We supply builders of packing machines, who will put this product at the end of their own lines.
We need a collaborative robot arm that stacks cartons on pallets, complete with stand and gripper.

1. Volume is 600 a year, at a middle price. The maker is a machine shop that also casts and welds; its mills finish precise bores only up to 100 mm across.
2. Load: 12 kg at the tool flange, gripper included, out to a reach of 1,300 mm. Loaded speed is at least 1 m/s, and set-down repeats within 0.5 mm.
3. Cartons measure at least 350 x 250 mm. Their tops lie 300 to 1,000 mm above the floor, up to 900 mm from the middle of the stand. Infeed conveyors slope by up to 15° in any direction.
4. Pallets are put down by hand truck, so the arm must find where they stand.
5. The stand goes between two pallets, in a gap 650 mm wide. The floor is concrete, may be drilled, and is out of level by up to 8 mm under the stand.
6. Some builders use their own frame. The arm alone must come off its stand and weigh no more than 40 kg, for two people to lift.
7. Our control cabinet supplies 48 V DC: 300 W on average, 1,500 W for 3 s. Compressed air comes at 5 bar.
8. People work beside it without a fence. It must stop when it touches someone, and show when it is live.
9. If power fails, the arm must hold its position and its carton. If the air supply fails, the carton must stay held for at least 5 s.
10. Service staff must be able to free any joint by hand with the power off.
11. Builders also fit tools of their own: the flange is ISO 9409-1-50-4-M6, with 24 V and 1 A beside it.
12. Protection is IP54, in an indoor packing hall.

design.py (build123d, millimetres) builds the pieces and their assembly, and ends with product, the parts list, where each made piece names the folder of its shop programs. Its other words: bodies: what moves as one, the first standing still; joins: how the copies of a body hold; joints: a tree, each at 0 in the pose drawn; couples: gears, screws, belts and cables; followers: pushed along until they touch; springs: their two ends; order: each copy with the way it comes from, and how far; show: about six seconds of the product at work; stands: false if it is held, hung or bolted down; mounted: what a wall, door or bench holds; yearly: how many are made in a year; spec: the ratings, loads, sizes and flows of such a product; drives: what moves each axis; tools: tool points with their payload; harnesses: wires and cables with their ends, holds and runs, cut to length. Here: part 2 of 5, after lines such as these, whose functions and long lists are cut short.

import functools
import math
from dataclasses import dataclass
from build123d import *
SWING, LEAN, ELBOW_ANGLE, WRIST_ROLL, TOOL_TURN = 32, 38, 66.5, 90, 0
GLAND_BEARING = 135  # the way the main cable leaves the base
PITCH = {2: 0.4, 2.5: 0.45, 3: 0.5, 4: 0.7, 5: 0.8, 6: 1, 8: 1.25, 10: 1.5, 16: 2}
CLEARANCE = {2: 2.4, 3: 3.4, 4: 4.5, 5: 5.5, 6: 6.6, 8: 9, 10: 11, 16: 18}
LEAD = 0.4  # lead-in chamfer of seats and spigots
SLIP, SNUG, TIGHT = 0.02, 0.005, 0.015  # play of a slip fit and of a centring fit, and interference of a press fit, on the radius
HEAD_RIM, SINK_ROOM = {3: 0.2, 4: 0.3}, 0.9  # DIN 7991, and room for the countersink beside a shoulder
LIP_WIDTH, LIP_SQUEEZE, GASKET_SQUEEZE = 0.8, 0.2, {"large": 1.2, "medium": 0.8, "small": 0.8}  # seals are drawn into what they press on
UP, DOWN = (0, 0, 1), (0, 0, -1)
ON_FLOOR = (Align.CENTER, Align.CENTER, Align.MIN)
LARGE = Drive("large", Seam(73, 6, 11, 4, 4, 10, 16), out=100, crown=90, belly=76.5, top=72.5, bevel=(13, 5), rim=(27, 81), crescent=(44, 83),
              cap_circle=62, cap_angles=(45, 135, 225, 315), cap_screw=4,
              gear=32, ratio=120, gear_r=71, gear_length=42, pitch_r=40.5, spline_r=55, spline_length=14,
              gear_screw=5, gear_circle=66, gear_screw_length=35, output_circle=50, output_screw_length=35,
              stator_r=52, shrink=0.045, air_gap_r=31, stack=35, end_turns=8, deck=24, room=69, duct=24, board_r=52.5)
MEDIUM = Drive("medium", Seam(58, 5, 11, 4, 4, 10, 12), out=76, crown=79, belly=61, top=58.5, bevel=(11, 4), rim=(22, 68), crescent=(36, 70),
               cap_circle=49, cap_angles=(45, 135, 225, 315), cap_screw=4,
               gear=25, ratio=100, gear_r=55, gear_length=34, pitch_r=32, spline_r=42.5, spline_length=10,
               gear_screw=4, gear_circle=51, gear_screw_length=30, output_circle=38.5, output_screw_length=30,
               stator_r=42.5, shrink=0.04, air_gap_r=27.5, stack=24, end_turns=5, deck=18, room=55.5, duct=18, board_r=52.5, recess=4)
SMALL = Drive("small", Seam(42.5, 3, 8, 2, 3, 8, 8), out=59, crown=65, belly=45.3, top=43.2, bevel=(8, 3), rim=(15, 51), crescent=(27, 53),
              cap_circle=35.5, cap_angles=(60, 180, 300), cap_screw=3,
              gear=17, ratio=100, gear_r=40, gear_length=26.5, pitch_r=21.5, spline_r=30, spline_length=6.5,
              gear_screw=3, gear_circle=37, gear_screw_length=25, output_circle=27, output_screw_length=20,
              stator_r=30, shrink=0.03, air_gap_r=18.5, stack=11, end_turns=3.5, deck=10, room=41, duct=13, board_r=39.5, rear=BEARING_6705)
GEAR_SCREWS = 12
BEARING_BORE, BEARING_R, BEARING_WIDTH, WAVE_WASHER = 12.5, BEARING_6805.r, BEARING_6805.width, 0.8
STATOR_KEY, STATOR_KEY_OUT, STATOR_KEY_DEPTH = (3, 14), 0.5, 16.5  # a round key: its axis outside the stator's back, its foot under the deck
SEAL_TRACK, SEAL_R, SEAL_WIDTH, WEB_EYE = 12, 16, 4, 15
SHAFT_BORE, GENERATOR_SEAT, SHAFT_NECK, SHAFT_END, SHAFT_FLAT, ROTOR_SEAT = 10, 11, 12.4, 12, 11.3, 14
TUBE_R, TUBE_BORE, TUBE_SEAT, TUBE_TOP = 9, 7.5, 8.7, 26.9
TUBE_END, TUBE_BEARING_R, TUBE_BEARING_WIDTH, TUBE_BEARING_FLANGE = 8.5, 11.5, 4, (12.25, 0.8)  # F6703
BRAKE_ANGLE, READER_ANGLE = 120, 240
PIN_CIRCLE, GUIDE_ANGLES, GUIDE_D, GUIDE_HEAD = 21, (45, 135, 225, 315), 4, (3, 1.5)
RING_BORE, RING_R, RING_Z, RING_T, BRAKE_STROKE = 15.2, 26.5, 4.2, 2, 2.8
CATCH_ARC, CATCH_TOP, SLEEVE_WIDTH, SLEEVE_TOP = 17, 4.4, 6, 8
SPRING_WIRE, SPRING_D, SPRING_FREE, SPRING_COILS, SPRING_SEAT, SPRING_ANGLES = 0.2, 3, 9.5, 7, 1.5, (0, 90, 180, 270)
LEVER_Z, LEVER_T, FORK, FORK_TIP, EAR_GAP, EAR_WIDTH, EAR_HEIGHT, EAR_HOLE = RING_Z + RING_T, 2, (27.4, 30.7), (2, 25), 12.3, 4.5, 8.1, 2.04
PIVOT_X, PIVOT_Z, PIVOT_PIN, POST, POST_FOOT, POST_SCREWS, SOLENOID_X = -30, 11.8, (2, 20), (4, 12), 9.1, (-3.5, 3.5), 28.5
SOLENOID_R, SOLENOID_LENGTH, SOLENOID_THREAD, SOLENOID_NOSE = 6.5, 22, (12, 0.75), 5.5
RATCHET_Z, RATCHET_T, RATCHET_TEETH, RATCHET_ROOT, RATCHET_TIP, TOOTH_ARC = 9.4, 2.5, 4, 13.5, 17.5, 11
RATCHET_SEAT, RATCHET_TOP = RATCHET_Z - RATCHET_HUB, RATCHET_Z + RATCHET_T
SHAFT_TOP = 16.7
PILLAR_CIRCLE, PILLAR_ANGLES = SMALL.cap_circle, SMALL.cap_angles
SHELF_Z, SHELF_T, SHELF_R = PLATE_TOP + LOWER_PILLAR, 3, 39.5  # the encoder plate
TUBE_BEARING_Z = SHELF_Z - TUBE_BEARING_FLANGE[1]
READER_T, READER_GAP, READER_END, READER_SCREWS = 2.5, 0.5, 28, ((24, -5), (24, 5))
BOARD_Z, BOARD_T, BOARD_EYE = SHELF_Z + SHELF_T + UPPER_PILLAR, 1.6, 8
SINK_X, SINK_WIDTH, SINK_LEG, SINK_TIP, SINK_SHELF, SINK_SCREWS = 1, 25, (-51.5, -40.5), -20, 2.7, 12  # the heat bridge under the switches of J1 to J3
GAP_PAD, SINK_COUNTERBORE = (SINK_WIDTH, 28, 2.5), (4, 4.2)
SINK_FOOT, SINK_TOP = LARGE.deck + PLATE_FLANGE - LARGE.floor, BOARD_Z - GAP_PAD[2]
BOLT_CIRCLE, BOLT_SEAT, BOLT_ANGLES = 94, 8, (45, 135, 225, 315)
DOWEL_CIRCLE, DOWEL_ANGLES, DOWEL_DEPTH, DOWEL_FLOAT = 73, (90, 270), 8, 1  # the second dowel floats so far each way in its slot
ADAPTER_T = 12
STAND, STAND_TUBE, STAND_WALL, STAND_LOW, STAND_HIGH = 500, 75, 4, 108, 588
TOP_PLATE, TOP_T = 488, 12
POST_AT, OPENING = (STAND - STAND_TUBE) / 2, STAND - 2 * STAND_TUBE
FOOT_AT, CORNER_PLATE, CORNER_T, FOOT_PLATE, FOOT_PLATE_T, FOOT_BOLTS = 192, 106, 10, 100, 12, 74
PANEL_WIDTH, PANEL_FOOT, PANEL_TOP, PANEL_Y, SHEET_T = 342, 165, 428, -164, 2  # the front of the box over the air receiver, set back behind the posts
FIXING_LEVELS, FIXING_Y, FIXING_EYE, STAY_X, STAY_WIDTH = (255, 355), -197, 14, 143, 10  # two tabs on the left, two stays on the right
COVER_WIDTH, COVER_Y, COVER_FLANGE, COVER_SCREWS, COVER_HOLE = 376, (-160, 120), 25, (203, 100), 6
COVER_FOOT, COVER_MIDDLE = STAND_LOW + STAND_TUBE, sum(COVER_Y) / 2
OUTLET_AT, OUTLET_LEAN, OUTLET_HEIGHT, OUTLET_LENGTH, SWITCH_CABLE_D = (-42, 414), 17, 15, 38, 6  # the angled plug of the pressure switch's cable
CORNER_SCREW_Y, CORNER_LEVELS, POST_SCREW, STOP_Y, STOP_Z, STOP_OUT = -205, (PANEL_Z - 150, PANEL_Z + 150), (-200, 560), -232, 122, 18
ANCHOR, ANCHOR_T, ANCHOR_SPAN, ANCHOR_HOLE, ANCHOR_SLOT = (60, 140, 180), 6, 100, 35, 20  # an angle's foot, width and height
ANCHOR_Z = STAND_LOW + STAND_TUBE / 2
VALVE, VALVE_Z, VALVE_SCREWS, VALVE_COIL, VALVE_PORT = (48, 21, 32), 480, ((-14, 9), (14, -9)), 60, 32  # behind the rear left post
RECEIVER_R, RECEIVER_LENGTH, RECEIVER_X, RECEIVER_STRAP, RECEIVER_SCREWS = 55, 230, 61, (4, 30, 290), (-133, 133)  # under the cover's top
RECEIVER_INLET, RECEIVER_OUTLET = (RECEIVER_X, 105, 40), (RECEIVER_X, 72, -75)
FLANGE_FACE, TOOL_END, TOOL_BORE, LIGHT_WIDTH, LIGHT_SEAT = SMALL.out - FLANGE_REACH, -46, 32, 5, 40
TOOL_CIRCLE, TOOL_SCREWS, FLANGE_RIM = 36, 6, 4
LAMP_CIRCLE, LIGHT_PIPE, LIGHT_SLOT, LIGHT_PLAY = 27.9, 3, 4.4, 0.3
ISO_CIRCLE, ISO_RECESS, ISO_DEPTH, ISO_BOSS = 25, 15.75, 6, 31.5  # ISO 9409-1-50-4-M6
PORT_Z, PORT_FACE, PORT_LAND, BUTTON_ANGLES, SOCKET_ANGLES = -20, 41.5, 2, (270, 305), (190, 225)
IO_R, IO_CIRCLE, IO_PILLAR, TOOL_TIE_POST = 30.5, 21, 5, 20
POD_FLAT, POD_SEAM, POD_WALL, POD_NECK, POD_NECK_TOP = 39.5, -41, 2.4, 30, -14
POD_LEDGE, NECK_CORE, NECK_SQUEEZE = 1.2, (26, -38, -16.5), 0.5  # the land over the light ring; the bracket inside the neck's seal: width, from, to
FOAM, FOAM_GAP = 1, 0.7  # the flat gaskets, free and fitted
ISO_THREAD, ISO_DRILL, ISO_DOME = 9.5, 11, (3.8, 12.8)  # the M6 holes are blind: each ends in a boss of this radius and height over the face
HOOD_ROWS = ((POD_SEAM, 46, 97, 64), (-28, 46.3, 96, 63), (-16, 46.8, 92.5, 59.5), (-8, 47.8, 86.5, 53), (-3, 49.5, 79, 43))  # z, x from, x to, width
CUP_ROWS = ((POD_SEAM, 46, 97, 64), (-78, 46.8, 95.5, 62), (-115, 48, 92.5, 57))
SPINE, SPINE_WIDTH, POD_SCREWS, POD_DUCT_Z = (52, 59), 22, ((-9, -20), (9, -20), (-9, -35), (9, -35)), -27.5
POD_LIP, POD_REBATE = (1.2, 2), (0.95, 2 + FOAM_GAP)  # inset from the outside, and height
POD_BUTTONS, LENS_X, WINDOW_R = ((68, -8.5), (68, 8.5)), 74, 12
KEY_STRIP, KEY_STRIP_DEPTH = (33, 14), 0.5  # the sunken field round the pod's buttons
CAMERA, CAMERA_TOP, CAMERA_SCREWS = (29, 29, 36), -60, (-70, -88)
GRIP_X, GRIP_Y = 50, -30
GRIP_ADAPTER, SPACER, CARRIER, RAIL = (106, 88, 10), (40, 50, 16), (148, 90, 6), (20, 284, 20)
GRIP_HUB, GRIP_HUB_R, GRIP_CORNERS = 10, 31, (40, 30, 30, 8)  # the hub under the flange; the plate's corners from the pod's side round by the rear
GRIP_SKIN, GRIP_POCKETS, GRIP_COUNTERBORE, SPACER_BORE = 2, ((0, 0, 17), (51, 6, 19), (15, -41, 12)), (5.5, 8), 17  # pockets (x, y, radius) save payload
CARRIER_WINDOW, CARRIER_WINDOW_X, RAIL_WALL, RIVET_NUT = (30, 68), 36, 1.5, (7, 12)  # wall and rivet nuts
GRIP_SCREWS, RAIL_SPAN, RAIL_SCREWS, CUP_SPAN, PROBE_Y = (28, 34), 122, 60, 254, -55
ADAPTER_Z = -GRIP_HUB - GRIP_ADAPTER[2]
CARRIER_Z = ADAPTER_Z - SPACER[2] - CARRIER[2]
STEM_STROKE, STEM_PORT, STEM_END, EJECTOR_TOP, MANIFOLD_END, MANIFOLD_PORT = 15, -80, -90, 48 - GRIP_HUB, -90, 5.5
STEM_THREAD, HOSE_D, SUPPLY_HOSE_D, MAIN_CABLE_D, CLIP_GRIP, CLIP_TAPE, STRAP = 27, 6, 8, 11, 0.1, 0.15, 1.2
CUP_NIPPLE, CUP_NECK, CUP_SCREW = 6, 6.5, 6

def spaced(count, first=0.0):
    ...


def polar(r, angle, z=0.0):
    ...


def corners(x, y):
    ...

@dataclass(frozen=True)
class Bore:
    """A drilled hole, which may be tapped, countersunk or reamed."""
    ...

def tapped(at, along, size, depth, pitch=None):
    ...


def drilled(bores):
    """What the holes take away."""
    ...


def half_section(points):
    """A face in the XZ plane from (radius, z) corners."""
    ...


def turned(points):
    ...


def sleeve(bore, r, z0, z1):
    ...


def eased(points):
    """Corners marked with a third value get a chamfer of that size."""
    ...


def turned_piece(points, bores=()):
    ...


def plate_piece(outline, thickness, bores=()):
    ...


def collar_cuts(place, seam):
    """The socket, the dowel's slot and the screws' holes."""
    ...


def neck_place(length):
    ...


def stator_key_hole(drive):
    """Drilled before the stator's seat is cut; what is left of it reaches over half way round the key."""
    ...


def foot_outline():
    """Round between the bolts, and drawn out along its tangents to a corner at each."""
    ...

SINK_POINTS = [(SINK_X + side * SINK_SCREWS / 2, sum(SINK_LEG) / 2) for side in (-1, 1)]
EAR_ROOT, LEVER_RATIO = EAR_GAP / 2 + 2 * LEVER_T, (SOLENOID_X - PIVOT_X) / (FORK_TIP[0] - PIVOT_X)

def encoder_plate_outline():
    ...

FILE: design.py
ENCODER_PLATE_HOLES = [Bore((0, 0, 0), UP, 2 * (TUBE_BEARING_R - SNUG), SHELF_T + 1, reamed=True), tapped(polar(SOLENOID_X, BRAKE_ANGLE), UP, SOLENOID_THREAD[0], SHELF_T + 1.5, SOLENOID_THREAD[1]),
                       *(Bore((PIVOT_X, y, 0), UP, 2.2, SHELF_T + 0.5).placed(Rot(0, 0, BRAKE_ANGLE)) for y in POST_SCREWS),
                       *(Bore((x, y, 0), UP, 2.2, SHELF_T + 0.5).placed(Rot(0, 0, READER_ANGLE)) for x, y in READER_SCREWS)]


def make_encoder_plate():
    """It carries both readers and the cable tube's rear bearing, so the output ring runs true to its reader."""
    with BuildPart() as plate:
        extrude(encoder_plate_outline(), SHELF_T, dir=UP)
        add(drilled(ENCODER_PLATE_HOLES), mode=Mode.SUBTRACT)
        chamfer(plate.edges().group_by(Axis.Z)[0].sort_by_distance((0, 0, 0))[0], 0.3)
    return plate.part


SINK_SECTION = [(SINK_LEG[0], SINK_FOOT), (SINK_LEG[1], SINK_FOOT), (SINK_LEG[1], SINK_TOP - SINK_SHELF - 2), (SINK_LEG[1] + 10, SINK_TOP - SINK_SHELF),
                (SINK_TIP, SINK_TOP - SINK_SHELF), (SINK_TIP, SINK_TOP), (SINK_LEG[0], SINK_TOP)]
SINK_HOLES = [*(Bore((x, y, SINK_TOP), DOWN, CLEARANCE[4], SINK_TOP - SINK_FOOT + 0.5) for x, y in SINK_POINTS),
              Bore((*READER_SCREWS[1], SINK_TOP), DOWN, CLEARANCE[4], SINK_SHELF + 0.5).placed(Rot(0, 0, READER_ANGLE))]  # clears a screw's head


def make_heat_bridge():
    with BuildPart() as bridge:
        with BuildSketch(Plane.YZ.offset(SINK_X)):
            Polygon(*SINK_SECTION, align=None)
        extrude(amount=SINK_WIDTH / 2, both=True)
        add(drilled(SINK_HOLES), mode=Mode.SUBTRACT)
        with Locations([(x, y, SINK_TOP) for x, y in SINK_POINTS]):
            Hole(*SINK_COUNTERBORE)
    return bridge.part


def servo_board_outline(drive):
    with BuildSketch() as outline:
        Circle(drive.board_r)
        Circle(BOARD_EYE, mode=Mode.SUBTRACT)
        with Locations((drive.notch_x + 15, 0)):
            RectangleRounded(30, 24, 3, mode=Mode.SUBTRACT)
        with Locations(Rot(0, 0, BRAKE_ANGLE) * Pos(SOLENOID_X + 20, 0)):
            SlotCenterToCenter(40, 14, mode=Mode.SUBTRACT)
        with Locations(Rot(0, 0, READER_ANGLE) * Pos(READER_END + 18, 0)):
            RectangleRounded(30, 14, 3, mode=Mode.SUBTRACT)
        if drive is not SMALL:  # clears the pillars of the elbow's cap
            with Locations([Rot(0, 0, a) * Pos(MEDIUM.cap_circle + 7, 0) for a in MEDIUM.cap_angles]):
                SlotCenterToCenter(10, 14, mode=Mode.SUBTRACT)
    return outline.sketch


SOCKET_WAYS = {"J1": 270, "J2": 0, "J3": 0}  # the others face the cap
SOCKET_PEGS = {"Mega-Fit": 8.6, "MF2": 4.58, "MF3": 4.58}  # behind the mouth
FEED_SOCKET_HEIGHT = 14.8


def socket_places(drive):
    """J1, J4, J9: power, bus and coax through the cable tube. J2, J5, J10: the same through the neck. J3 motor, J6 and J7 encoders, J8 brake."""
    alike = {"J4": (-20.5, 0), "J7": (-25, -12), "J8": (-29, 11)}
    if drive is SMALL:
        return alike | {"J1": (2, 21), "J2": (19, 6.5), "J3": (19, -7), "J5": (26, 20.5), "J6": (-13.5, -16), "J9": (22, 15), "J10": (27.5, 15)}
    power = {"J1": (2, 27.5), "J2": (30, 10.5)} if drive is LARGE else {"J1": (-2, 24), "J2": (26, 13.5)}
    return alike | power | {"J3": (28, -7.5), "J5": (38, 21), "J6": (-13.5, -14), "J9": (32.5, 3), "J10": (38, 3)}


def power_sockets(drive):
    kinds = {LARGE: ("Mega-Fit", "Mega-Fit", "MR30"), MEDIUM: ("MF2", "Mega-Fit", "MR30"), SMALL: ("MF2", "MF2", "MF3")}
    return dict(zip(SOCKET_WAYS, kinds[drive]))


def board_holes(circle):
    return [Bore(polar(circle, a, BOARD_T), DOWN, 3.2, BOARD_T) for a in PILLAR_ANGLES]


@functools.cache
def make_servo_board(drive):
    pegs = [Vector(socket_places(drive)[ref]) - polar(SOCKET_PEGS[kind], SOCKET_WAYS[ref]) for ref, kind in power_sockets(drive).items() if kind in SOCKET_PEGS]
    return plate_piece(servo_board_outline(drive), BOARD_T, board_holes(PILLAR_CIRCLE) + through(pegs, 3, BOARD_T))


# ---------------------------------------------------------------- tool module
def tool_body_section():
    seam = SMALL.seam
    return eased([(TOOL_BORE, TOOL_END, 0.3), (LIGHT_SEAT, TOOL_END, 0.3), (LIGHT_SEAT, TOOL_END + LIGHT_WIDTH), (seam.r, TOOL_END + LIGHT_WIDTH), (seam.r, 0), (seam.collar, 0),
                  (seam.collar, seam.height, 0.3), (seam.bore, seam.height, LEAD), (seam.bore, seam.seat), (TOOL_BORE, seam.seat)])


PORTS = [*((a, 12, 0.75) for a in BUTTON_ANGLES), *((a, 8, 0.5) for a in SOCKET_ANGLES)]  # angle, thread, pitch
TOOL_END_HOLES = [tapped(polar(TOOL_CIRCLE, a, TOOL_END), UP, 3, 7) for a in spaced(TOOL_SCREWS, 30)]
POD_HOLES = [*(tapped((POD_FLAT, y, z), (-1, 0, 0), 3, 10) for y, z in POD_SCREWS), Bore((POD_FLAT, 0, POD_DUCT_Z), (-1, 0, 0), 11, 10)]
PORT_HOLES = [tapped(polar(PORT_FACE, a, PORT_Z), polar(-1, a), d, 12, pitch) for a, d, pitch in PORTS]

def make_tool_body():
    with BuildPart() as body:
        revolve(half_section(tool_body_section()), Axis.Z)
        with Locations((POD_FLAT + 5, 0, POD_SEAM + POD_LEDGE)):  # seat of the pod
            Box(10, 60, POD_NECK_TOP - POD_SEAM - POD_LEDGE, align=ON_FLOOR, mode=Mode.SUBTRACT)
        with Locations((0, 0, TOOL_END)), PolarLocations(TOOL_CIRCLE, TOOL_SCREWS):  # slots for the light pipes
            Box(12, LIGHT_PIPE + 1, LIGHT_SLOT, align=ON_FLOOR, mode=Mode.SUBTRACT)
        for angle, thread, _ in PORTS:  # spot faces
            with Locations(Rot(0, 0, angle) * Pos(0, 0, PORT_Z) * neck_place(PORT_FACE)):
                Cylinder(thread / 2 + PORT_LAND, 5, align=ON_FLOOR, mode=Mode.SUBTRACT)
        add(collar_cuts(Location(), SMALL.seam), mode=Mode.SUBTRACT)
        add(drilled([*TOOL_END_HOLES, *POD_HOLES, *PORT_HOLES]), mode=Mode.SUBTRACT)
    return body.part


LIGHT_BORE, LIGHT_FOOT, LIGHT_TOP = LIGHT_SEAT + LIGHT_PLAY, TOOL_END + FOAM_GAP, TOOL_END + LIGHT_WIDTH - FOAM_GAP
PIPE_LOW, PIPE_HIGH = TOOL_END + 1.2, TOOL_END + 3.6


def light_ring_body():
    """Outside and underside; the cone gives each light pipe a 45 degree mirror under its lamp"""
    half = (PIPE_HIGH - PIPE_LOW) / 2
    return turned([(LIGHT_BORE, LIGHT_FOOT), (SMALL.seam.r - 0.3, LIGHT_FOOT), (SMALL.seam.r, LIGHT_TOP), (0, LIGHT_TOP), (0, PIPE_HIGH), (LAMP_CIRCLE - half, PIPE_HIGH),
                   (LAMP_CIRCLE + half, PIPE_LOW), (LIGHT_BORE, PIPE_LOW)])


def light_ring_room():
    with BuildPart() as room:
        revolve(half_section([(0, PIPE_LOW), (LIGHT_BORE, PIPE_LOW), (LIGHT_BORE + 0.1, LIGHT_TOP), (0, LIGHT_TOP)]), Axis.Z)
        add(light_ring_body(), mode=Mode.INTERSECT)
        with Locations((0, 0, PIPE_LOW)), PolarLocations(LAMP_CIRCLE - 0.4, TOOL_SCREWS):
            Box(15, LIGHT_PIPE, PIPE_HIGH - PIPE_LOW, align=(Align.MIN, Align.CENTER, Align.MIN), mode=Mode.SUBTRACT)
    return room.part


def make_light_ring():
    with BuildPart() as ring:
        add(light_ring_body())
        add(light_ring_room(), mode=Mode.SUBTRACT)
    return ring.part


def light_gasket_outline():
    with BuildSketch() as outline:
        Circle(SMALL.seam.r - 0.4)
        Circle(LIGHT_SEAT, mode=Mode.SUBTRACT)
    return outline.sketch


def make_light_ring_gasket():
    """One on each face of the light ring; the flange's screws squeeze both."""
    return plate_piece(light_gasket_outline(), FOAM)


TOOL_FLANGE_SECTION = eased([(0, FLANGE_FACE + ISO_DEPTH), (ISO_RECESS, FLANGE_FACE + ISO_DEPTH), (ISO_RECESS, FLANGE_FACE, LEAD), (ISO_BOSS, FLANGE_FACE, LEAD), (ISO_BOSS, TOOL_END - FLANGE_RIM),
                             (SMALL.seam.r - 0.5, TOOL_END - FLANGE_RIM, 1.5), (SMALL.seam.r - 0.5, TOOL_END), (TOOL_BORE - SLIP, TOOL_END), (TOOL_BORE - SLIP, TOOL_END + 1, 0.3), (0, TOOL_END + 1)])
TOOL_FLANGE_HOLES = [*(Bore(polar(ISO_CIRCLE, a, FLANGE_FACE), UP, 5, ISO_DRILL, 6, PITCH[6], ISO_THREAD) for a in BOLT_ANGLES), Bore((ISO_CIRCLE, 0, FLANGE_FACE), UP, 6 + SLIP, 7, reamed=True),
                     *(Bore(polar(TOOL_CIRCLE, a, TOOL_END - FLANGE_RIM), UP, CLEARANCE[3], FLANGE_RIM + 0.5, sink=6.72) for a in spaced(TOOL_SCREWS, 30))]
IO_PILLAR_HOLES = [tapped(polar(IO_CIRCLE, a, TOOL_END + 1), DOWN, 3, 6) for a in PILLAR_ANGLES]


def make_tool_flange():
    with BuildPart() as flange:
        revolve(half_section(TOOL_FLANGE_SECTION), Axis.Z)
        with Locations([polar(ISO_CIRCLE, a, FLANGE_FACE) for a in BOLT_ANGLES]):
            Cylinder(*ISO_DOME, align=ON_FLOOR)
        add(drilled(TOOL_FLANGE_HOLES + IO_PILLAR_HOLES), mode=Mode.SUBTRACT)
    return flange.part


def io_board_outline():
    with BuildSketch() as outline:
        Circle(IO_R)
    return outline.sketch


def make_io_board():
    return plate_piece(io_board_outline(), BOARD_T, board_holes(IO_CIRCLE))


def pod_body(rows, wall=0.0):
    """One half of the camera pod, lofted from the seam to its closed end; with a wall, the room inside."""
    inward = math.copysign(wall, rows[0][0] - rows[-1][0])
    with BuildPart() as body:
        for k, (z, x0, x1, width) in enumerate(rows):
            with BuildSketch(Plane.XY.offset(z + inward * (k / (len(rows) - 1)) ** 3)), Locations(((x0 + x1) / 2, 0)):
                RectangleRounded(x1 - x0 - 2 * wall, width - 2 * wall, width / 4 - wall)
        loft()
    return body.part


SPINE_X, SPINE_TOP, SPINE_END = sum(SPINE) / 2, HOOD_ROWS[-1][0] - POD_WALL, CUP_ROWS[-1][0] + POD_WALL
KEY_SEAT = SPINE_TOP + POD_WALL - KEY_STRIP_DEPTH


def hood_body():
    with BuildPart() as body:
        add(pod_body(HOOD_ROWS))
        with BuildSketch(Plane.XY.offset(KEY_SEAT)), Locations((POD_BUTTONS[0][0], 0)):
            SlotOverall(*KEY_STRIP, rotation=90)
        extrude(amount=KEY_STRIP_DEPTH, taper=-30, mode=Mode.SUBTRACT)
    return body.part


def notch_outline(grown=0.0):
    """Seen along the neck: x across the pod, y up."""
    with BuildSketch() as outline, Locations((0, POD_SEAM - grown)):
        Trapezoid(POD_NECK + 1.6 + 2 * grown, POD_NECK_TOP - POD_SEAM + 0.2 + 2 * grown, 88.8, align=(Align.CENTER, Align.MIN))
    return outline.sketch


def hood_openings():
    holes = [Pos(SPINE_X, 0) * turned(sleeve(0, CLEARANCE[3] / 2, SPINE_TOP, SPINE_TOP + POD_WALL)), *(Pos(at) * turned(sleeve(0, 4.1, SPINE_TOP, KEY_SEAT)) for at in POD_BUTTONS)]
    with BuildPart() as notch:  # slips over the neck's seal
        with BuildSketch(Plane.YZ.offset(POD_FLAT)):
            add(notch_outline())
        extrude(amount=SPINE[0] - POD_FLAT)
    return holes, notch.part


def pod_rim(inset):
    _, x0, x1, width = CUP_ROWS[0]
    return slab_outline((x1 - x0 - 2 * inset, width - 2 * inset), width / 4 - inset, (x0 + x1) / 2)


def pod_lap(inset, height):
    return Pos(0, 0, POD_SEAM) * plate_piece(pod_rim(inset), height)


def pod_gasket_outline():
    with BuildSketch() as outline:
        add(pod_rim(POD_REBATE[0]))
        add(pod_rim(POD_WALL + 0.2), mode=Mode.SUBTRACT)
        Rectangle(2 * SPINE[1], POD_NECK + 1.6, mode=Mode.SUBTRACT)
    return outline.sketch


def make_pod_gasket():
    """Stuck on the cup's lip; both ends butt against the neck's seal."""
    return plate_piece(pod_gasket_outline(), FOAM)


NECK_SEAL_STEP = SMALL.seam.r + 0.5


def make_pod_neck_seal():
    """A sleeve on the bracket's neck: the bracket squeezes its end on the tool body, round the duct and the screws, and hood and cup close on its outside."""
    width, low, high = NECK_CORE
    with BuildPart() as seal:
        with BuildSketch(Plane.YZ.offset(NECK_SEAL_STEP)):
            add(notch_outline(NECK_SQUEEZE))
        extrude(amount=SPINE[0] + NECK_SQUEEZE - NECK_SEAL_STEP)
        with BuildSketch(Plane.YZ.offset(NECK_SEAL_STEP)), Locations((0, POD_NECK_TOP)):
            Rectangle(POD_NECK + 1, POD_NECK_TOP - POD_SEAM - POD_LEDGE, align=(Align.CENTER, Align.MAX))
        extrude(amount=POD_FLAT - 2 * NECK_SQUEEZE - NECK_SEAL_STEP)
        with Locations((0, 0, low)):
            Box(2 * SPINE[1], width, high - low, align=ON_FLOOR, mode=Mode.SUBTRACT)
    return seal.part


def pod_lip():
    """The cup's lip enters the hood's rebate, so that neither turns on its screw"""
    return pod_lap(*POD_LIP) - pod_lap(POD_WALL, POD_LIP[1]) - hood_openings()[1]


def make_pod_hood():
    holes, notch = hood_openings()
    with BuildPart() as hood:
        add(hood_body())
        add(pod_body(HOOD_ROWS, POD_WALL), mode=Mode.SUBTRACT)
        add([*holes, notch], mode=Mode.SUBTRACT)
        add(pod_lap(*POD_REBATE), mode=Mode.SUBTRACT)
    return hood.part


def cup_openings():
    return [Pos(x, 0) * turned(sleeve(0, r, SPINE_END - POD_WALL, SPINE_END)) for x, r in ((SPINE_X, CLEARANCE[3] / 2), (LENS_X, WINDOW_R))]


def make_pod_cup():
    with BuildPart() as cup:
        add(pod_body(CUP_ROWS))
        add(pod_body(CUP_ROWS, POD_WALL), mode=Mode.SUBTRACT)
        add(cup_openings(), mode=Mode.SUBTRACT)
        add(pod_lip())
    return cup.part


BRACKET_FACE_HOLES = [*(Bore((SPINE[1], y, z), (-1, 0, 0), CLEARANCE[3], SPINE[1] - POD_FLAT + 0.5) for y, z in POD_SCREWS),
                      *(Bore((SPINE[1], 0, z), (-1, 0, 0), CLEARANCE[3], SPINE[1] - SPINE[0] + 0.5) for z in CAMERA_SCREWS),
                      Bore((SPINE[1], 0, POD_DUCT_Z), (-1, 0, 0), 11, SPINE[1] - POD_FLAT + 0.5)]
BRACKET_END_HOLES = [tapped((SPINE_X, 0, SPINE_TOP), DOWN, 3, 7), tapped((SPINE_X, 0, SPINE_END), UP, 3, 7)]


def pod_bracket_outline():
    """Seen along the neck: x across the pod, y up."""
    side = [(SPINE_WIDTH / 2, SPINE_END), (SPINE_WIDTH / 2, POD_SEAM - 10), (POD_NECK / 2, POD_SEAM), (POD_NECK / 2, POD_NECK_TOP), (5, SPINE_TOP)]
    with BuildSketch() as outline:
        Polygon(*side, *((-x, y) for x, y in reversed(side)), align=None)
        fillet(outline.vertices().group_by(Axis.Y)[1], 8)
    return outline.sketch


def make_pod_bracket():
    width, low, high = NECK_CORE
    with BuildPart() as bracket:
        with BuildSketch(Plane.YZ.offset(SPINE[0])):
            add(pod_bracket_outline())
        extrude(amount=SPINE[1] - SPINE[0])
        with BuildSketch(Plane.YZ.offset(SPINE[0])), Locations((0, (low + high) / 2)):
            Rectangle(width, high - low)
        extrude(amount=POD_FLAT - SPINE[0])
        add(drilled(BRACKET_FACE_HOLES + BRACKET_END_HOLES), mode=Mode.SUBTRACT)
    return bracket.part


# ---------------------------------------------------------------- gripper
def slab_outline(size, radius=5, x=0.0, y=0.0):
    with BuildSketch() as outline, Locations((x, y)):
        RectangleRounded(size[0], size[1], radius)
    return outline.sketch


def through(points, d, thickness):
    return [Bore((x, y, thickness), DOWN, d, thickness + 0.5) for x, y, *_ in points]


def tapped_through(points, size, thickness, pitch=None):
    return [tapped((x, y, thickness), DOWN, size, thickness + 2 * (pitch or PITCH[size]), pitch) for x, y, *_ in points]


GRIP_POINTS, RAIL_POINTS = corners(GRIP_SCREWS[0] / 2, GRIP_SCREWS[1] / 2), corners(RAIL_SPAN / 2, RAIL_SCREWS / 2)
GRIP_TURN = 180 + SWING + TOOL_TURN  # the frame stands square to the pallet
GRIP_DOWEL, GRIP_BOLTS, GRIP_SPIGOT = polar(ISO_CIRCLE, GRIP_TURN), [GRIP_TURN + a for a in BOLT_ANGLES], 3
GRIP_BOLT_POINTS = [polar(ISO_CIRCLE, a)[:2] for a in GRIP_BOLTS]
GRIP_ADAPTER_HOLES = [*through(GRIP_BOLT_POINTS, CLEARANCE[6], -ADAPTER_Z), *tapped_through([(GRIP_X + x, GRIP_Y + y) for x, y in GRIP_POINTS], 5, GRIP_ADAPTER[2]),
                      *tapped_through([(GRIP_X, GRIP_Y)], 12, GRIP_ADAPTER[2], 1), Bore((*GRIP_DOWEL[:2], -ADAPTER_Z), DOWN, 6 - 2 * TIGHT, 2 - ADAPTER_Z, reamed=True)]
GRIP_HOLLOWS = [*((x, y, r, GRIP_ADAPTER[2] + GRIP_HUB * (x == y == 0) - GRIP_SKIN) for x, y, r in GRIP_POCKETS), *((x, y, *GRIP_COUNTERBORE) for x, y in GRIP_BOLT_POINTS)]
SPACER_HOLES = through(GRIP_POINTS, CLEARANCE[5], SPACER[2])
CARRIER_HOLES = through(GRIP_POINTS + RAIL_POINTS, CLEARANCE[5], CARRIER[2]) + through([(0, 0)], 12, CARRIER[2])
RAIL_HOLES = [*(Bore((0, side * RAIL_SCREWS / 2, RAIL[2]), DOWN, RIVET_NUT[0], RAIL_WALL + 1) for side in (-1, 1)),
              *through([(0, y) for y in (-CUP_SPAN / 2, PROBE_Y, CUP_SPAN / 2)], 10.2, RAIL[2])]


def gripper_adapter_outline():
    """Its largest corner clears the camera pod."""
    with BuildSketch() as outline:
        with Locations((-ISO_BOSS, ISO_BOSS)):
            Rectangle(*GRIP_ADAPTER[:2], align=(Align.MIN, Align.MAX))
        for (x, y), radius in zip(((-1, -1), (-1, 1), (1, 1), (1, -1)), GRIP_CORNERS):
            fillet(outline.vertices().sort_by(lambda v: x * v.X + y * v.Y)[-1], radius)
    return outline.sketch


def make_gripper_adapter():
    with BuildPart() as adapter:
        extrude(gripper_adapter_outline(), GRIP_ADAPTER[2])
        with Locations((0, 0, GRIP_ADAPTER[2])):
            Cylinder(GRIP_HUB_R, GRIP_HUB, align=ON_FLOOR)
        with Locations((0, 0, -ADAPTER_Z)):  # spigot for ISO 9409-1-50-4-M6
            Cylinder(ISO_RECESS - SLIP, GRIP_SPIGOT, align=ON_FLOOR)
        chamfer(adapter.edges().sort_by(Axis.Z)[-1], LEAD)
        for x, y, r, depth in GRIP_HOLLOWS:
            with Locations((x, y)):
                Cylinder(r, depth, align=ON_FLOOR, mode=Mode.SUBTRACT)
        add(drilled(GRIP_ADAPTER_HOLES), mode=Mode.SUBTRACT)
    return adapter.part


def gripper_spacer_outline():
    with BuildSketch() as outline:
        add(slab_outline(SPACER))
        Circle(SPACER_BORE, mode=Mode.SUBTRACT)
    return outline.sketch


def make_gripper_spacer():
    return plate_piece(gripper_spacer_outline(), SPACER[2], SPACER_HOLES)


def gripper_carrier_outline():
    with BuildSketch() as outline:
        add(slab_outline(CARRIER))
        with GridLocations(2 * CARRIER_WINDOW_X, 0, 2, 1):
            RectangleRounded(*CARRIER_WINDOW, 6, mode=Mode.SUBTRACT)
    return outline.sketch


def make_gripper_carrier():
    return plate_piece(gripper_carrier_outline(), CARRIER[2], CARRIER_HOLES)


def make_gripper_rail():
    width, length, height = RAIL
    with BuildPart() as rail:
        with BuildSketch(Plane.XZ), Locations((0, height / 2)):
            Rectangle(width, height)
            Rectangle(width - 2 * RAIL_WALL, height - 2 * RAIL_WALL, mode=Mode.SUBTRACT)
        extrude(amount=length / 2, both=True)
        add(drilled(RAIL_HOLES), mode=Mode.SUBTRACT)
    return rail.part


# ---------------------------------------------------------------- pedestal
STAND_CORNER = 2 * STAND_WALL


def square_tube_outline():
    with BuildSketch() as outline:
        RectangleRounded(STAND_TUBE, STAND_TUBE, STAND_CORNER)
        RectangleRounded(STAND_TUBE - 2 * STAND_WALL, STAND_TUBE - 2 * STAND_WALL, STAND_CORNER - STAND_WALL, mode=Mode.SUBTRACT)
    return outline.sketch


def post_holes(side):
    """For the panel's fixings and the corner screws in the face toward +x (side 1) or -x (side -1), for the pallet stop in the other, and one in the left post's front."""
    half, depth = STAND_TUBE / 2, STAND_WALL + 3
    inner = [*((FIXING_Y, z, 5) for z in FIXING_LEVELS), *((CORNER_SCREW_Y, z, 6) for z in CORNER_LEVELS)]
    front = [tapped((POST_SCREW[0] + POST_AT, -half, POST_SCREW[1] - STAND_LOW), (0, 1, 0), 5, depth)] if side > 0 else []
    return [*(tapped((side * half, y + POST_AT, z - STAND_LOW), (-side, 0, 0), size, depth) for y, z, size in inner),
            tapped((-side * half, STOP_Y + POST_AT, STOP_Z - STAND_LOW), (side, 0, 0), 8, depth), *front]


VALVE_HOLES = [tapped((x, STAND_TUBE / 2, VALVE_Z + z - STAND_LOW), (0, -1, 0), 4, STAND_WALL + 2) for x, z in VALVE_SCREWS]


def make_stand_post(bores=()):
    return plate_piece(square_tube_outline(), STAND_HIGH - STAND_LOW, bores)


VENT_HOLE = Bore((STAND_TUBE / 2, 0, OPENING / 2), (-1, 0, 0), 5, STAND_WALL + 1)  # lets the welding heat out
ANCHOR_RAIL_HOLES = [hole for side in (-1, 1) for hole in (tapped((0, STAND_TUBE / 2, (OPENING + side * ANCHOR_SPAN) / 2), (0, -1, 0), 8, STAND_WALL + 3),
                                                           tapped((-STAND_TUBE / 2, POST_AT - COVER_SCREWS[0], OPENING / 2 + side * COVER_SCREWS[1]), (1, 0, 0), 5, STAND_WALL + 3))]


def make_stand_rail(bores=()):
    return plate_piece(square_tube_outline(), OPENING, [VENT_HOLE, *bores])


def make_anchor_angle():
    """Its slots leave the feet free for levelling; then it is bolted to its rail, and to the floor by two M10 anchors."""
    foot, width, height = ANCHOR
    with BuildPart() as angle:
        with BuildSketch(Plane.XZ) as section:
            Polygon((0, 0), (foot, 0), (foot, ANCHOR_T), (ANCHOR_T, ANCHOR_T), (ANCHOR_T, height), (0, height), align=None)
            fillet(section.vertices().sort_by_distance((0, 0, 0))[0], 2 * ANCHOR_T)
            fillet(section.vertices().sort_by_distance((ANCHOR_T, ANCHOR_T, 0))[0], ANCHOR_T)
        extrude(amount=width / 2, both=True)
        with BuildSketch(Plane.YZ), Locations((0, ANCHOR_Z)), GridLocations(ANCHOR_SPAN, 0, 2, 1):
            SlotCenterToCenter(ANCHOR_SLOT, CLEARANCE[8], rotation=90)
        extrude(amount=ANCHOR_T, mode=Mode.SUBTRACT)
        with Locations((ANCHOR_HOLE, 0, ANCHOR_T)), GridLocations(0, ANCHOR_SPAN, 1, 2):
            Hole(CLEARANCE[10] / 2)
    return angle.part


BOLT_POINTS, FOOT_POINTS = [polar(BOLT_CIRCLE, a + GLAND_BEARING) for a in BOLT_ANGLES], corners(FOOT_BOLTS / 2, FOOT_BOLTS / 2)
TOP_PLATE_HOLES = tapped_through(BOLT_POINTS, 10, TOP_T)
CORNER_PLATE_HOLES = tapped_through(FOOT_POINTS, 8, CORNER_T) + through([(0, 0)], CLEARANCE[16], CORNER_T)
FOOT_PLATE_HOLES = through(FOOT_POINTS, CLEARANCE[8], FOOT_PLATE_T) + tapped_through([(0, 0)], 16, FOOT_PLATE_T)
PANEL_HOLES = [*((STAY_X, z, CLEARANCE[5]) for z in FIXING_LEVELS), (*OUTLET_AT, 12.5)]  # x, z, diameter
COVER_POINTS, RECEIVER_POINTS = corners(*COVER_SCREWS), [(x, COVER_MIDDLE) for x in RECEIVER_SCREWS]
STAY_PATH = [((OPENING - SHEET_T) / 2, FIXING_Y - STAY_WIDTH / 2), ((OPENING - SHEET_T) / 2, FIXING_Y + 10), (STAY_X + 9, PANEL_Y - SHEET_T / 2), (STAY_X - STAY_WIDTH / 2, PANEL_Y - SHEET_T / 2)]
STAY_HOLES = [Bore((OPENING / 2, FIXING_Y, 0), (-1, 0, 0), CLEARANCE[5], SHEET_T + 0.5), Bore((STAY_X, PANEL_Y, 0), (0, -1, 0), CLEARANCE[5], SHEET_T + 0.5)]
STAY_CORNER = 4
ADAPTER_HOLES = [*through([polar(BOLT_CIRCLE, a) for a in BOLT_ANGLES], CLEARANCE[10], ADAPTER_T),
                 *(Bore(polar(DOWEL_CIRCLE, a, ADAPTER_T), DOWN, 6 - 2 * TIGHT, ADAPTER_T + 2, reamed=True) for a in DOWEL_ANGLES)]


def make_top_plate():
    return plate_piece(slab_outline((TOP_PLATE, TOP_PLATE)), TOP_T, TOP_PLATE_HOLES)


def make_corner_plate():
    return plate_piece(slab_outline((CORNER_PLATE, CORNER_PLATE)), CORNER_T, CORNER_PLATE_HOLES)


def make_foot_plate():
    return plate_piece(slab_outline((FOOT_PLATE, FOOT_PLATE)), FOOT_PLATE_T, FOOT_PLATE_HOLES)


def folded(path):
    """The section of a sheet whose middle follows these corners, bent on a radius of its thickness."""
    with BuildSketch() as section:
        with BuildLine():
            middle = FilletPolyline(*path, radius=1.5 * SHEET_T)
        trace(middle, SHEET_T)
    return section.sketch


def make_front_panel():
    with BuildPart() as panel:
        with BuildSketch(*(Plane.XY.offset(z) for z in FIXING_LEVELS)):
            add(folded([((SHEET_T - OPENING) / 2, FIXING_Y - FIXING_EYE / 2), ((SHEET_T - OPENING) / 2, PANEL_Y + SHEET_T / 2), (0, PANEL_Y + SHEET_T / 2)]))
        extrude(amount=FIXING_EYE / 2, both=True)
        with BuildSketch(Plane.XZ.offset(-PANEL_Y)):
            add(panel_outline())
        extrude(amount=-SHEET_T)
        add(drilled([Bore((-OPENING / 2, FIXING_Y, z), (1, 0, 0), CLEARANCE[5], SHEET_T) for z in FIXING_LEVELS]), mode=Mode.SUBTRACT)
    return panel.part


def panel_outline():
    with BuildSketch() as outline:
        add(slab_outline((PANEL_WIDTH, PANEL_TOP - PANEL_FOOT), 3, y=(PANEL_TOP + PANEL_FOOT) / 2))
        for x, z, d in PANEL_HOLES:
            with Locations((x, z)):
                Circle(d / 2, mode=Mode.SUBTRACT)
    return outline.sketch


def make_panel_stay():
    """A slim strip from the post to the panel, with an eye at each end."""
    with BuildPart() as stay:
        extrude(folded(STAY_PATH), STAY_WIDTH / 2, both=True)
        fillet([*stay.edges().filter_by(Axis.X).group_by(Axis.Y)[0], *stay.edges().filter_by(Axis.Y).group_by(Axis.X)[0]], STAY_CORNER)
        add(drilled(STAY_HOLES), mode=Mode.SUBTRACT)
    return stay.part


def make_receiver_cover():
    """It bridges the lower side rails, carries the air receiver, and is open below and behind."""
    x, low = (COVER_WIDTH - SHEET_T) / 2, COVER_FOOT + SHEET_T / 2
    side = [(COVER_WIDTH / 2 + COVER_FLANGE, low), (x, low), (x, PANEL_TOP - SHEET_T / 2)]
    with BuildPart() as cover:
        with BuildSketch(Plane.XZ.offset(-COVER_Y[1])):
            add(folded([*side, *((-x, z) for x, z in reversed(side))]))
        extrude(amount=COVER_Y[1] - COVER_Y[0])
        add(drilled(through(COVER_POINTS, COVER_HOLE, COVER_FOOT + SHEET_T) + through(RECEIVER_POINTS, CLEARANCE[5], PANEL_TOP)), mode=Mode.SUBTRACT)
    return cover.part


def make_base_adapter():
    """A pad of the foot's own outline, painted with the pedestal, that carries the two dowels."""
    return plate_piece(foot_outline(), ADAPTER_T, ADAPTER_HOLES)


# ---------------------------------------------------------------- bought parts
HEADS = {2: (3.8, 1.5), 3: (5.5, 2.5), 4: (7, 3), 5: (8.5, 4), 6: (10, 5), 10: (16, 8)}  # ISO 4762: head, key


def with_hexagon(points, across_flats, z0, z1, mode=Mode.ADD, bore=0.0):
    with BuildPart() as part:
        revolve(half_section(points), Axis.Z)
        with BuildSketch(Plane.XY.offset(z0)):
            RegularPolygon(across_flats / 2, 6, major_radius=False, rotation=30)
            if bore:
                Circle(bore, mode=Mode.SUBTRACT)
        extrude(amount=z1 - z0, mode=mode)
    return part.part


@functools.cache
def make_cap_screw(d, length):
    head, key = HEADS[d]
    return with_hexagon(eased([(0, -length), (d / 2, -length), (d / 2, 0), (head / 2, 0), (head / 2, d, d / 10), (0, d)]), key, 0.45 * d, d, Mode.SUBTRACT)


@functools.cache
def make_sunk_screw(d, length):
    return with_hexagon([(0, -length), (d / 2, -length), (d / 2, -0.62 * d), (1.12 * d, 0), (0, 0)], (d + 1) / 2, -0.44 * d, 0, Mode.SUBTRACT)


@functools.cache
def make_seam_screw(d, length):
    rim = HEAD_RIM[d]
    return with_hexagon([(0, -length), (d / 2, -length), (d / 2, -d / 2 - rim), (d, -rim), (d, 0), (0, 0)], (d + 1) / 2, -0.4 * d, 0, Mode.SUBTRACT)


@functools.cache
def make_set_screw(d, length):
    return with_hexagon(eased([(0, -length), (d / 2, -length, 0.12 * d), (d / 2, 0), (0, 0)]), 0.48 * d, -0.39 * length, 0, Mode.SUBTRACT)


@functools.cache
def make_button_screw(d, length):
    head = [(0.95 * d, 0), (0.95 * d, 0.08 * d), (0.87 * d, 0.22 * d), (0.42 * d, 0.55 * d), (0, 0.55 * d)]
    return with_hexagon([(0, -length), (d / 2, -length), (d / 2, 0), *head], (d + 1) / 2, 0.2 * d, 0.55 * d, Mode.SUBTRACT)


@functools.cache
def make_hex_bolt(length):
    return with_hexagon(sleeve(0, 4, -length, 0), 13, 0, 5.3)


@functools.cache
def make_nut(d, across_flats, height):
    return with_hexagon(sleeve(d / 2, d / 2 + 0.5, 0, height), across_flats, 0, height, bore=d / 2)


@functools.cache
def make_pillar(d, length, stud):
    return with_hexagon(sleeve(0, d / 2, -stud, length - pillar_depth(length)), HEADS[d][0], 0, length, bore=d / 2 - 0.001)


def pillar_depth(length):
    return min(length - 0.5, 7.5)


@functools.cache
def make_dowel(d, length):
    return turned_piece(eased([(0, 0), (d / 2, 0, d / 10), (d / 2, length, d / 10), (0, length)]))


@functools.cache
def make_ring(bore, r, height):
    """Washers, linings, wave springs, the small bearing's inner ring and the window."""
    return turned_piece(sleeve(bore, r, 0, height))


def make_split_ring(bore, r, height, gap):
    with BuildPart() as ring:
        revolve(half_section(sleeve(bore, r, 0, height)), Axis.Z, 360 - gap)
    return ring.part


@functools.cache
def make_circlip(ring):
    return make_split_ring(*sorted((ring.groove, ring.groove + ring.wall)), ring.t, 10 if ring.wall > 0 else 28)

@functools.cache
def make_bearing_ring(bearing, outer):
    """The balls are drawn as a ridge of the inner ring."""
    r, track = (bearing.r, bearing.land + 0.05) if outer else (BEARING_BORE, bearing.land)
    middle, ball = bearing.width / 2, 0.2 * bearing.width
    return turned_piece([(r, 0), (track, 0), (track, middle - ball), (track + ball, middle), (track, middle + ball), (track, bearing.width), (r, bearing.width)])


def make_gap_pad():
    return plate_piece(slab_outline(GAP_PAD, 1, SINK_X, SINK_TIP - GAP_PAD[1] / 2), GAP_PAD[2] + LIP_SQUEEZE)


@functools.cache
def make_shaft_seal():
    return turned_piece([(15, 0), (SEAL_R, 0), (SEAL_R, SEAL_WIDTH), (12.7, SEAL_WIDTH), (SEAL_TRACK - LIP_SQUEEZE, 1.2), (12.7, 0.6), (13.5, 3), (15, 3)])


def gear_holes(drive, output):
    circle, angles = (drive.output_circle, spaced(drive.seam.screws)) if output else (drive.gear_circle, spaced(GEAR_SCREWS, 15))
    return [Bore(polar(circle, a, drive.gear_face), UP, CLEARANCE[drive.gear_screw], drive.gear_length) for a in angles]


def make_circular_spline(drive):
    return turned_piece(sleeve(drive.pitch_r + 0.1, drive.spline_r, drive.gear_face, drive.gear_face + drive.spline_length), gear_holes(drive, True))


def make_flexspline(drive):
    d, brim = drive, drive.web_front - 2
    return turned_piece([(d.pitch_r - 0.5, d.gear_face + 1), (d.pitch_r, d.gear_face + 1), (d.pitch_r, brim), (d.gear_r, brim), (d.gear_r, d.web_front),
                         (d.race_r, d.web_front), (d.race_r, brim + 0.5), (d.pitch_r - 0.5, brim + 0.5)], gear_holes(d, False))


def make_wave_generator(drive):
    front, back, r = drive.gear_face + 1, drive.gear_face + drive.spline_length, drive.pitch_r - 0.55
    return turned_piece([(GENERATOR_SEAT, front), (r, front), (r, back), (SEAL_R, back), (SEAL_R, back + 3), (GENERATOR_SEAT, back + 3)])


def raceway(drive, play):
    """The crossed rollers, drawn as a ridge of the inner ring."""
    r, middle, half = drive.race_r + play, (drive.race_front + drive.web_front - 2) / 2, drive.gear / 8
    return [(r, middle - half), (r + half, middle), (r, middle + half)]


def inner_race_holes(drive):
    return [tapped(polar(drive.output_circle, a, drive.gear_face + drive.spline_length), UP, drive.gear_screw, 12) for a in spaced(drive.seam.screws)]


def make_roller_inner_ring(drive):
    d, front, back = drive, drive.gear_face + drive.spline_length, drive.web_front - 3
    return turned_piece([(d.pitch_r + 1.5, front), (d.race_r, front), *raceway(d, 0), (d.race_r, back), (d.pitch_r + 1.5, back)], inner_race_holes(d))


def make_roller_outer_ring(drive):
    d, r, back = drive, drive.race_r + 0.03, drive.web_front - 2
    return turned_piece([(d.gear_r, back), (d.gear_r, d.race_front), (r, d.race_front), *raceway(d, 0.03), (r, back)], gear_holes(d, False))


def make_stator(drive):
    d, inner, outer = drive, drive.air_gap_r + 1, drive.stator_r - 2
    with BuildPart() as stator:
        revolve(half_section(sleeve(d.air_gap_r + 0.25, d.stator_r, d.stack_front, d.stack_back)), Axis.Z)
        revolve(half_section(sleeve(inner, outer, d.stack_front - d.end_turns, d.stack_back + d.end_turns)), Axis.Z)
        with Locations((stator_key_hole(d).at[0], 0, d.stack_front)):  # keyway
            Cylinder(STATOR_KEY[0] / 2 + 0.05, d.stack, align=ON_FLOOR, mode=Mode.SUBTRACT)
    return stator.part


def make_rotor(drive):
    return turned_piece(sleeve(ROTOR_SEAT, drive.air_gap_r - 0.25, drive.stack_front, drive.stack_back))


# Each encoder ring is held by a set screw and comes off for service: its thread and length, the radius that it bears on, its angle and its height
MOTOR_SET, OUTPUT_SET = (3, 5, SHAFT_FLAT, 180, 14.2), (2, 4, TUBE_END - SNUG, 150, 24.6)


def set_screw_place(d, length, seat, angle, z):
    return Rot(0, 0, angle) * Pos(0, 0, z) * neck_place(seat + length)


def set_screw_hole(d, length, seat, angle, z):
    return Bore(polar(seat + length + 1.5, angle, z), polar(-1, angle), d - PITCH[d], length + 2, d, PITCH[d], length + 1.7)


def make_motor_encoder_ring():
    """It is also the collar that keeps the ratchet on its shoulder."""
    return turned_piece(sleeve(SHAFT_END + 2 * SNUG, RATCHET_TIP, RATCHET_TOP, SHAFT_TOP), [set_screw_hole(*MOTOR_SET)])


def make_output_encoder_ring():
    """Its hub stands on the inner ring of the tube's bearing, which sets the reading gap."""
    z, track, bore = TUBE_BEARING_Z + TUBE_BEARING_WIDTH, SHELF_Z + SHELF_T + READER_T + READER_GAP, TUBE_END + SNUG
    return turned_piece([(bore, z), (9.4, z), (9.4, z + 0.3), (12.5, z + 0.3), (12.5, track), (19, track), (19, TUBE_TOP), (bore, TUBE_TOP)], [set_screw_hole(*OUTPUT_SET)])


def make_tube_bearing_outer_ring():
    r, t = TUBE_BEARING_FLANGE
    return turned_piece([(9.55, 0), (r, 0), (r, t), (TUBE_BEARING_R, t), (TUBE_BEARING_R, TUBE_BEARING_WIDTH), (9.55, TUBE_BEARING_WIDTH)])


READER_THREADS = [Bore((x, y, READER_T), DOWN, 1.6, READER_T + 1, 2, PITCH[2], READER_T) for x, y in READER_SCREWS]


def make_reader(threaded):
    return plate_piece(slab_outline((14, 15), 1, READER_END - 7), READER_T, READER_THREADS if threaded else through(READER_SCREWS, CLEARANCE[2], READER_T))


SOLENOID_SEAT = SHELF_Z + SHELF_T
SOLENOID_FOOT = SOLENOID_SEAT - SOLENOID_NOSE
SOLENOID_TOP, ARMATURE = SOLENOID_FOOT + SOLENOID_LENGTH, (SOLENOID_FOOT + 3, SOLENOID_FOOT + 15)
PLUNGER_STROKE = round(BRAKE_STROKE * LEVER_RATIO + 0.5, 1)  # 0.5 to spare, so that the ring always reaches its stop


def make_solenoid():
    nose, end = SOLENOID_THREAD[0] / 2, ARMATURE[1] + PLUNGER_STROKE
    return turned_piece([(1.05, SOLENOID_FOOT), (nose, SOLENOID_FOOT), (nose, SOLENOID_SEAT), (SOLENOID_R, SOLENOID_SEAT), (SOLENOID_R, SOLENOID_TOP), (2.05, SOLENOID_TOP), (2.05, end),
                         (3.05, end), (3.05, ARMATURE[0]), (1.05, ARMATURE[0])])


def make_plunger():
    """Its tail stands out of the can: with the cap off, a finger frees the brake there without power, with 17 N when J2 carries the full load. The arm then sinks, and must be held."""
    tip, (low, high), tail = LEVER_Z + LEVER_T, ARMATURE, SOLENOID_TOP + 0.2
    return turned_piece(eased([(0, tip), (1, tip, 0.5), (1, low), (3, low), (3, high), (2, high), (2, tail, 0.2), (0, tail)]))


def make_guide_pin():
    """Pressed in until its end is flush with the disc's underside."""
    neck, (r, t) = RING_Z + SLEEVE_TOP + BRAKE_STROKE, GUIDE_HEAD
    return turned_piece(eased([(0, 0), (GUIDE_D / 2, 0, 0.3), (GUIDE_D / 2, neck), (r, neck), (r, neck + t, 0.3), (0, neck + t)]))


def make_brake_spring():
    return turned_piece(sleeve(SPRING_D / 2 - SPRING_WIRE, SPRING_D / 2, 0, RING_Z - SPRING_SEAT))


def make_wire_guard():
    return turned_piece(eased([(6.5, -4), (TUBE_BORE + 0.02, -4), (TUBE_BORE + 0.02, 0), (8.3, 0), (8.3, 1.2), (6.5, 1.2, 0.8)]))


def make_trunk_grommet(grip):
    """Grips the wires in the board's eye, so that the joint's twist ends here and not in their plugs. Its slit is left out"""
    bore, neck, r, top = grip / 2, BOARD_EYE + 0.02, BOARD_EYE + 1.2, BOARD_T + 1
    return turned_piece([(bore, -1), (r, -1), (r, 0), (neck, 0), (neck, BOARD_T), (r, BOARD_T), (r, top), (bore, top)])


def make_gland():
    """A hexagon body and a domed hexagon nut, with a neck between them."""
    bore = MAIN_CABLE_D / 2
    outside = [(10, -10), (10, 0), (14, 0, 0.8), (14, 5, 0.8), (10, 5), (10, 8), (14, 8, 1), (14, 20), (11.8, 22), (10.8, 25), (8, 28)]
    return with_hexagon(eased([(bore, -10), *outside, (bore, 28)]), 24, -10, 28, Mode.INTERSECT)


def make_push_button(thread, depth):
    r = thread / 2
    return turned_piece(eased([(0, -depth), (r, -depth), (r, 0), (r + 1.5, 0), (r + 1.5, 1.5, 0.7), (r - 1, 1.5), (r - 1, 2.2), (0, 2.2)]))


def make_tool_socket():
    return with_hexagon(sleeve(0, 4, -11, 7), 10, 0, 2)


PLUG_EXIT = (20, 0, 15)


def make_tool_plug():
    """Angled, so that its cable leaves downward."""
    with BuildPart() as plug:
        revolve(half_section(eased([(4, 2.5), (5.5, 2.5), (5.5, 21, 1), (0, 21), (0, 7), (4, 7)])), Axis.Z)
        with Locations(Pos(0, 0, PLUG_EXIT[2]) * neck_place(0)):
            Cylinder(4, PLUG_EXIT[0], align=ON_FLOOR)
    return plug.part


CAMERA_HOLES = [tapped((SPINE[1], 0, z), (1, 0, 0), 3, 6) for z in CAMERA_SCREWS]


def make_camera():
    with BuildPart() as camera:
        with Locations((SPINE[1] + CAMERA[0] / 2, 0, CAMERA_TOP - CAMERA[2])):
            Box(*CAMERA, align=ON_FLOOR)
        end = SPINE_END + 2.5  # lens in its ring light
        add(Pos(LENS_X, 0) * turned([(0, end + 2), (6, end + 2), (7, end), (13.5, end), (13.5, end + 5), (9, end + 5), (9, CAMERA_TOP - 5), (0, CAMERA_TOP - 5)]))
        add(drilled(CAMERA_HOLES), mode=Mode.SUBTRACT)
    return camera.part


def make_ejector():
    tail, seat = CARRIER_Z - 10, -GRIP_HUB
    return with_hexagon([(2, tail), (5, tail), (5, ADAPTER_Z), (6, ADAPTER_Z), (6, seat), (7.5, seat), (7.5, seat + 34), (6.5, seat + 36), (6.5, EJECTOR_TOP), (2, EJECTOR_TOP)],
                        16, seat, seat + 7, bore=5)


GAUGE_PORT, VENT_PORT, SWITCH_LENGTH, VENT_LENGTH = Pos(0, 10, -62) * Rot(-90, 0, 0), Pos(0, 16, -78) * Rot(-90, 0, 0), 22, 24
MANIFOLD_THREADS = [tapped((0, 0, 0), DOWN, 5, 7).placed(port) for port in (GAUGE_PORT, VENT_PORT)]


def make_manifold():
    top = CARRIER_Z - 2
    with BuildPart() as manifold:
        revolve(half_section([(0, MANIFOLD_END), (13, MANIFOLD_END), (13, MANIFOLD_END + 16), (8, MANIFOLD_END + 24), (8, top), (5, top), (5, top - 8), (2, top - 8), (2, MANIFOLD_END + 14),
                              (10, MANIFOLD_END + 14), (10, MANIFOLD_END + 10), (0, MANIFOLD_END + 10)]), Axis.Z)
        with Locations(GAUGE_PORT * Pos(0, 0, -6), VENT_PORT * Pos(0, 0, -6)):
            Cylinder(5, 6, align=ON_FLOOR)
        add(drilled([*MANIFOLD_THREADS, *(Bore((x, y, MANIFOLD_END), UP, 4, 11) for x, y in corners(MANIFOLD_PORT, MANIFOLD_PORT))]), mode=Mode.SUBTRACT)
    return manifold.part


def make_vacuum_switch():
    return with_hexagon(eased([(0, -5), (2.5, -5), (2.5, 0), (4.5, 0), (4.5, SWITCH_LENGTH, 1), (0, SWITCH_LENGTH)]), 10, 0, 4)


def make_vent_valve():
    return with_hexagon(eased([(0, -5), (2.5, -5), (2.5, 0), (4.5, 0), (4.5, 4), (6, 4), (6, VENT_LENGTH, 1), (0, VENT_LENGTH)]), 10, 0, 4)


def make_air_valve():
    """Its back lies on y = 0; the coil points to +x, the inlet to +y, the outlet up and the exhaust's silencer down."""
    with BuildPart() as valve:
        Box(*VALVE, align=(Align.CENTER, Align.MIN, Align.CENTER))
        with Locations((0, VALVE[1] / 2, 0)):
            Box(VALVE_COIL, VALVE[1] - 2, 24, align=(Align.MIN, Align.CENTER, Align.CENTER))
            Cylinder(7, 2 * VALVE_PORT)
            Cylinder(7, VALVE_PORT, rotation=(-90, 0, 0), align=ON_FLOOR)
        add(drilled([Bore((x, 0, z), (0, 1, 0), CLEARANCE[4], VALVE[1]) for x, z in VALVE_SCREWS]), mode=Mode.SUBTRACT)
    return valve.part


SUPPLY_PORT = Pos(RECEIVER_INLET) * Pos(11, -22, 0) * Rot(0, 90, 0)  # ahead of the non-return valve
SUPPLY_THREAD = tapped((0, 0, 0), DOWN, 10, 9, 1).placed(SUPPLY_PORT)


def make_air_receiver():
    """Its strap lies on x = 0; the inlet block with the non-return valve, and the outlet, point to +y."""
    with BuildPart() as receiver:
        with Locations((RECEIVER_X, 0, 0)):
            Cylinder(RECEIVER_R, RECEIVER_LENGTH)
        fillet(receiver.edges().filter_by(GeomType.CIRCLE), 25)
        for size in (RECEIVER_STRAP, (10, 16, RECEIVER_LENGTH - 60)):
            Box(*size, align=(Align.MIN, Align.CENTER, Align.CENTER))
        for x, y, z in (RECEIVER_INLET, RECEIVER_OUTLET):
            with Locations((x, y / 2, z)):
                Cylinder(7, abs(y), rotation=(90, 0, 0))
        with Locations(Pos(RECEIVER_INLET) * Pos(0, -10, 0)):
            Box(22, 45, 22, align=(Align.CENTER, Align.MAX, Align.CENTER))
        add(drilled([SUPPLY_THREAD, *(Bore((0, 0, z), (1, 0, 0), CLEARANCE[5], RECEIVER_STRAP[0]) for z in RECEIVER_SCREWS)]), mode=Mode.SUBTRACT)
    return receiver.part


SUPPLY_SWITCH_LENGTH = 40


def make_pressure_switch():
    return with_hexagon(eased([(0, -7), (5, -7), (5, 0), (8, 0), (8, SUPPLY_SWITCH_LENGTH, 1), (0, SUPPLY_SWITCH_LENGTH)]), 17, 0, 8)


def make_rail_plug():
    with BuildPart() as plug:
        extrude(slab_outline((RAIL[0], RAIL[2]), 1), 1)
        extrude(slab_outline([size - 2 * (RAIL_WALL - TIGHT) for size in RAIL[::2]], 1), -8)
    return plug.part


def make_stem_barrel():
    return with_hexagon([(3.05, -40), (7, -40), (7, 0), (5, 0), (5, STEM_THREAD), (0, STEM_THREAD), (0, STEM_STROKE - 22), (5.05, STEM_STROKE - 22), (5.05, -28), (3.05, -28)], 16, -6, 0, bore=6)


STEM_ROD = [(3, -28), (5, -28), (5, -22), (0, -22)]
CUP_THREAD = tapped((0, 0, STEM_END - CUP_NIPPLE), UP, 5, CUP_SCREW + 2)


def make_stem_plunger():
    end = STEM_END - CUP_NIPPLE
    with BuildPart() as plunger:
        revolve(half_section(eased([(0, end), (4, end, LEAD), (4, STEM_END), (7, STEM_END), (7, -60), (3, -60), *STEM_ROD])), Axis.Z)
        with Locations(Pos(0, 0, STEM_PORT) * neck_place(0)):  # push-in port
            Cylinder(5, 20, align=ON_FLOOR)
            Cylinder(2, 20, align=ON_FLOOR, mode=Mode.SUBTRACT)
        with Locations((0, 0, end)):
            Cylinder(2.2, STEM_PORT - end + 3, align=ON_FLOOR, mode=Mode.SUBTRACT)
        add(drilled([CUP_THREAD]), mode=Mode.SUBTRACT)
    return plunger.part
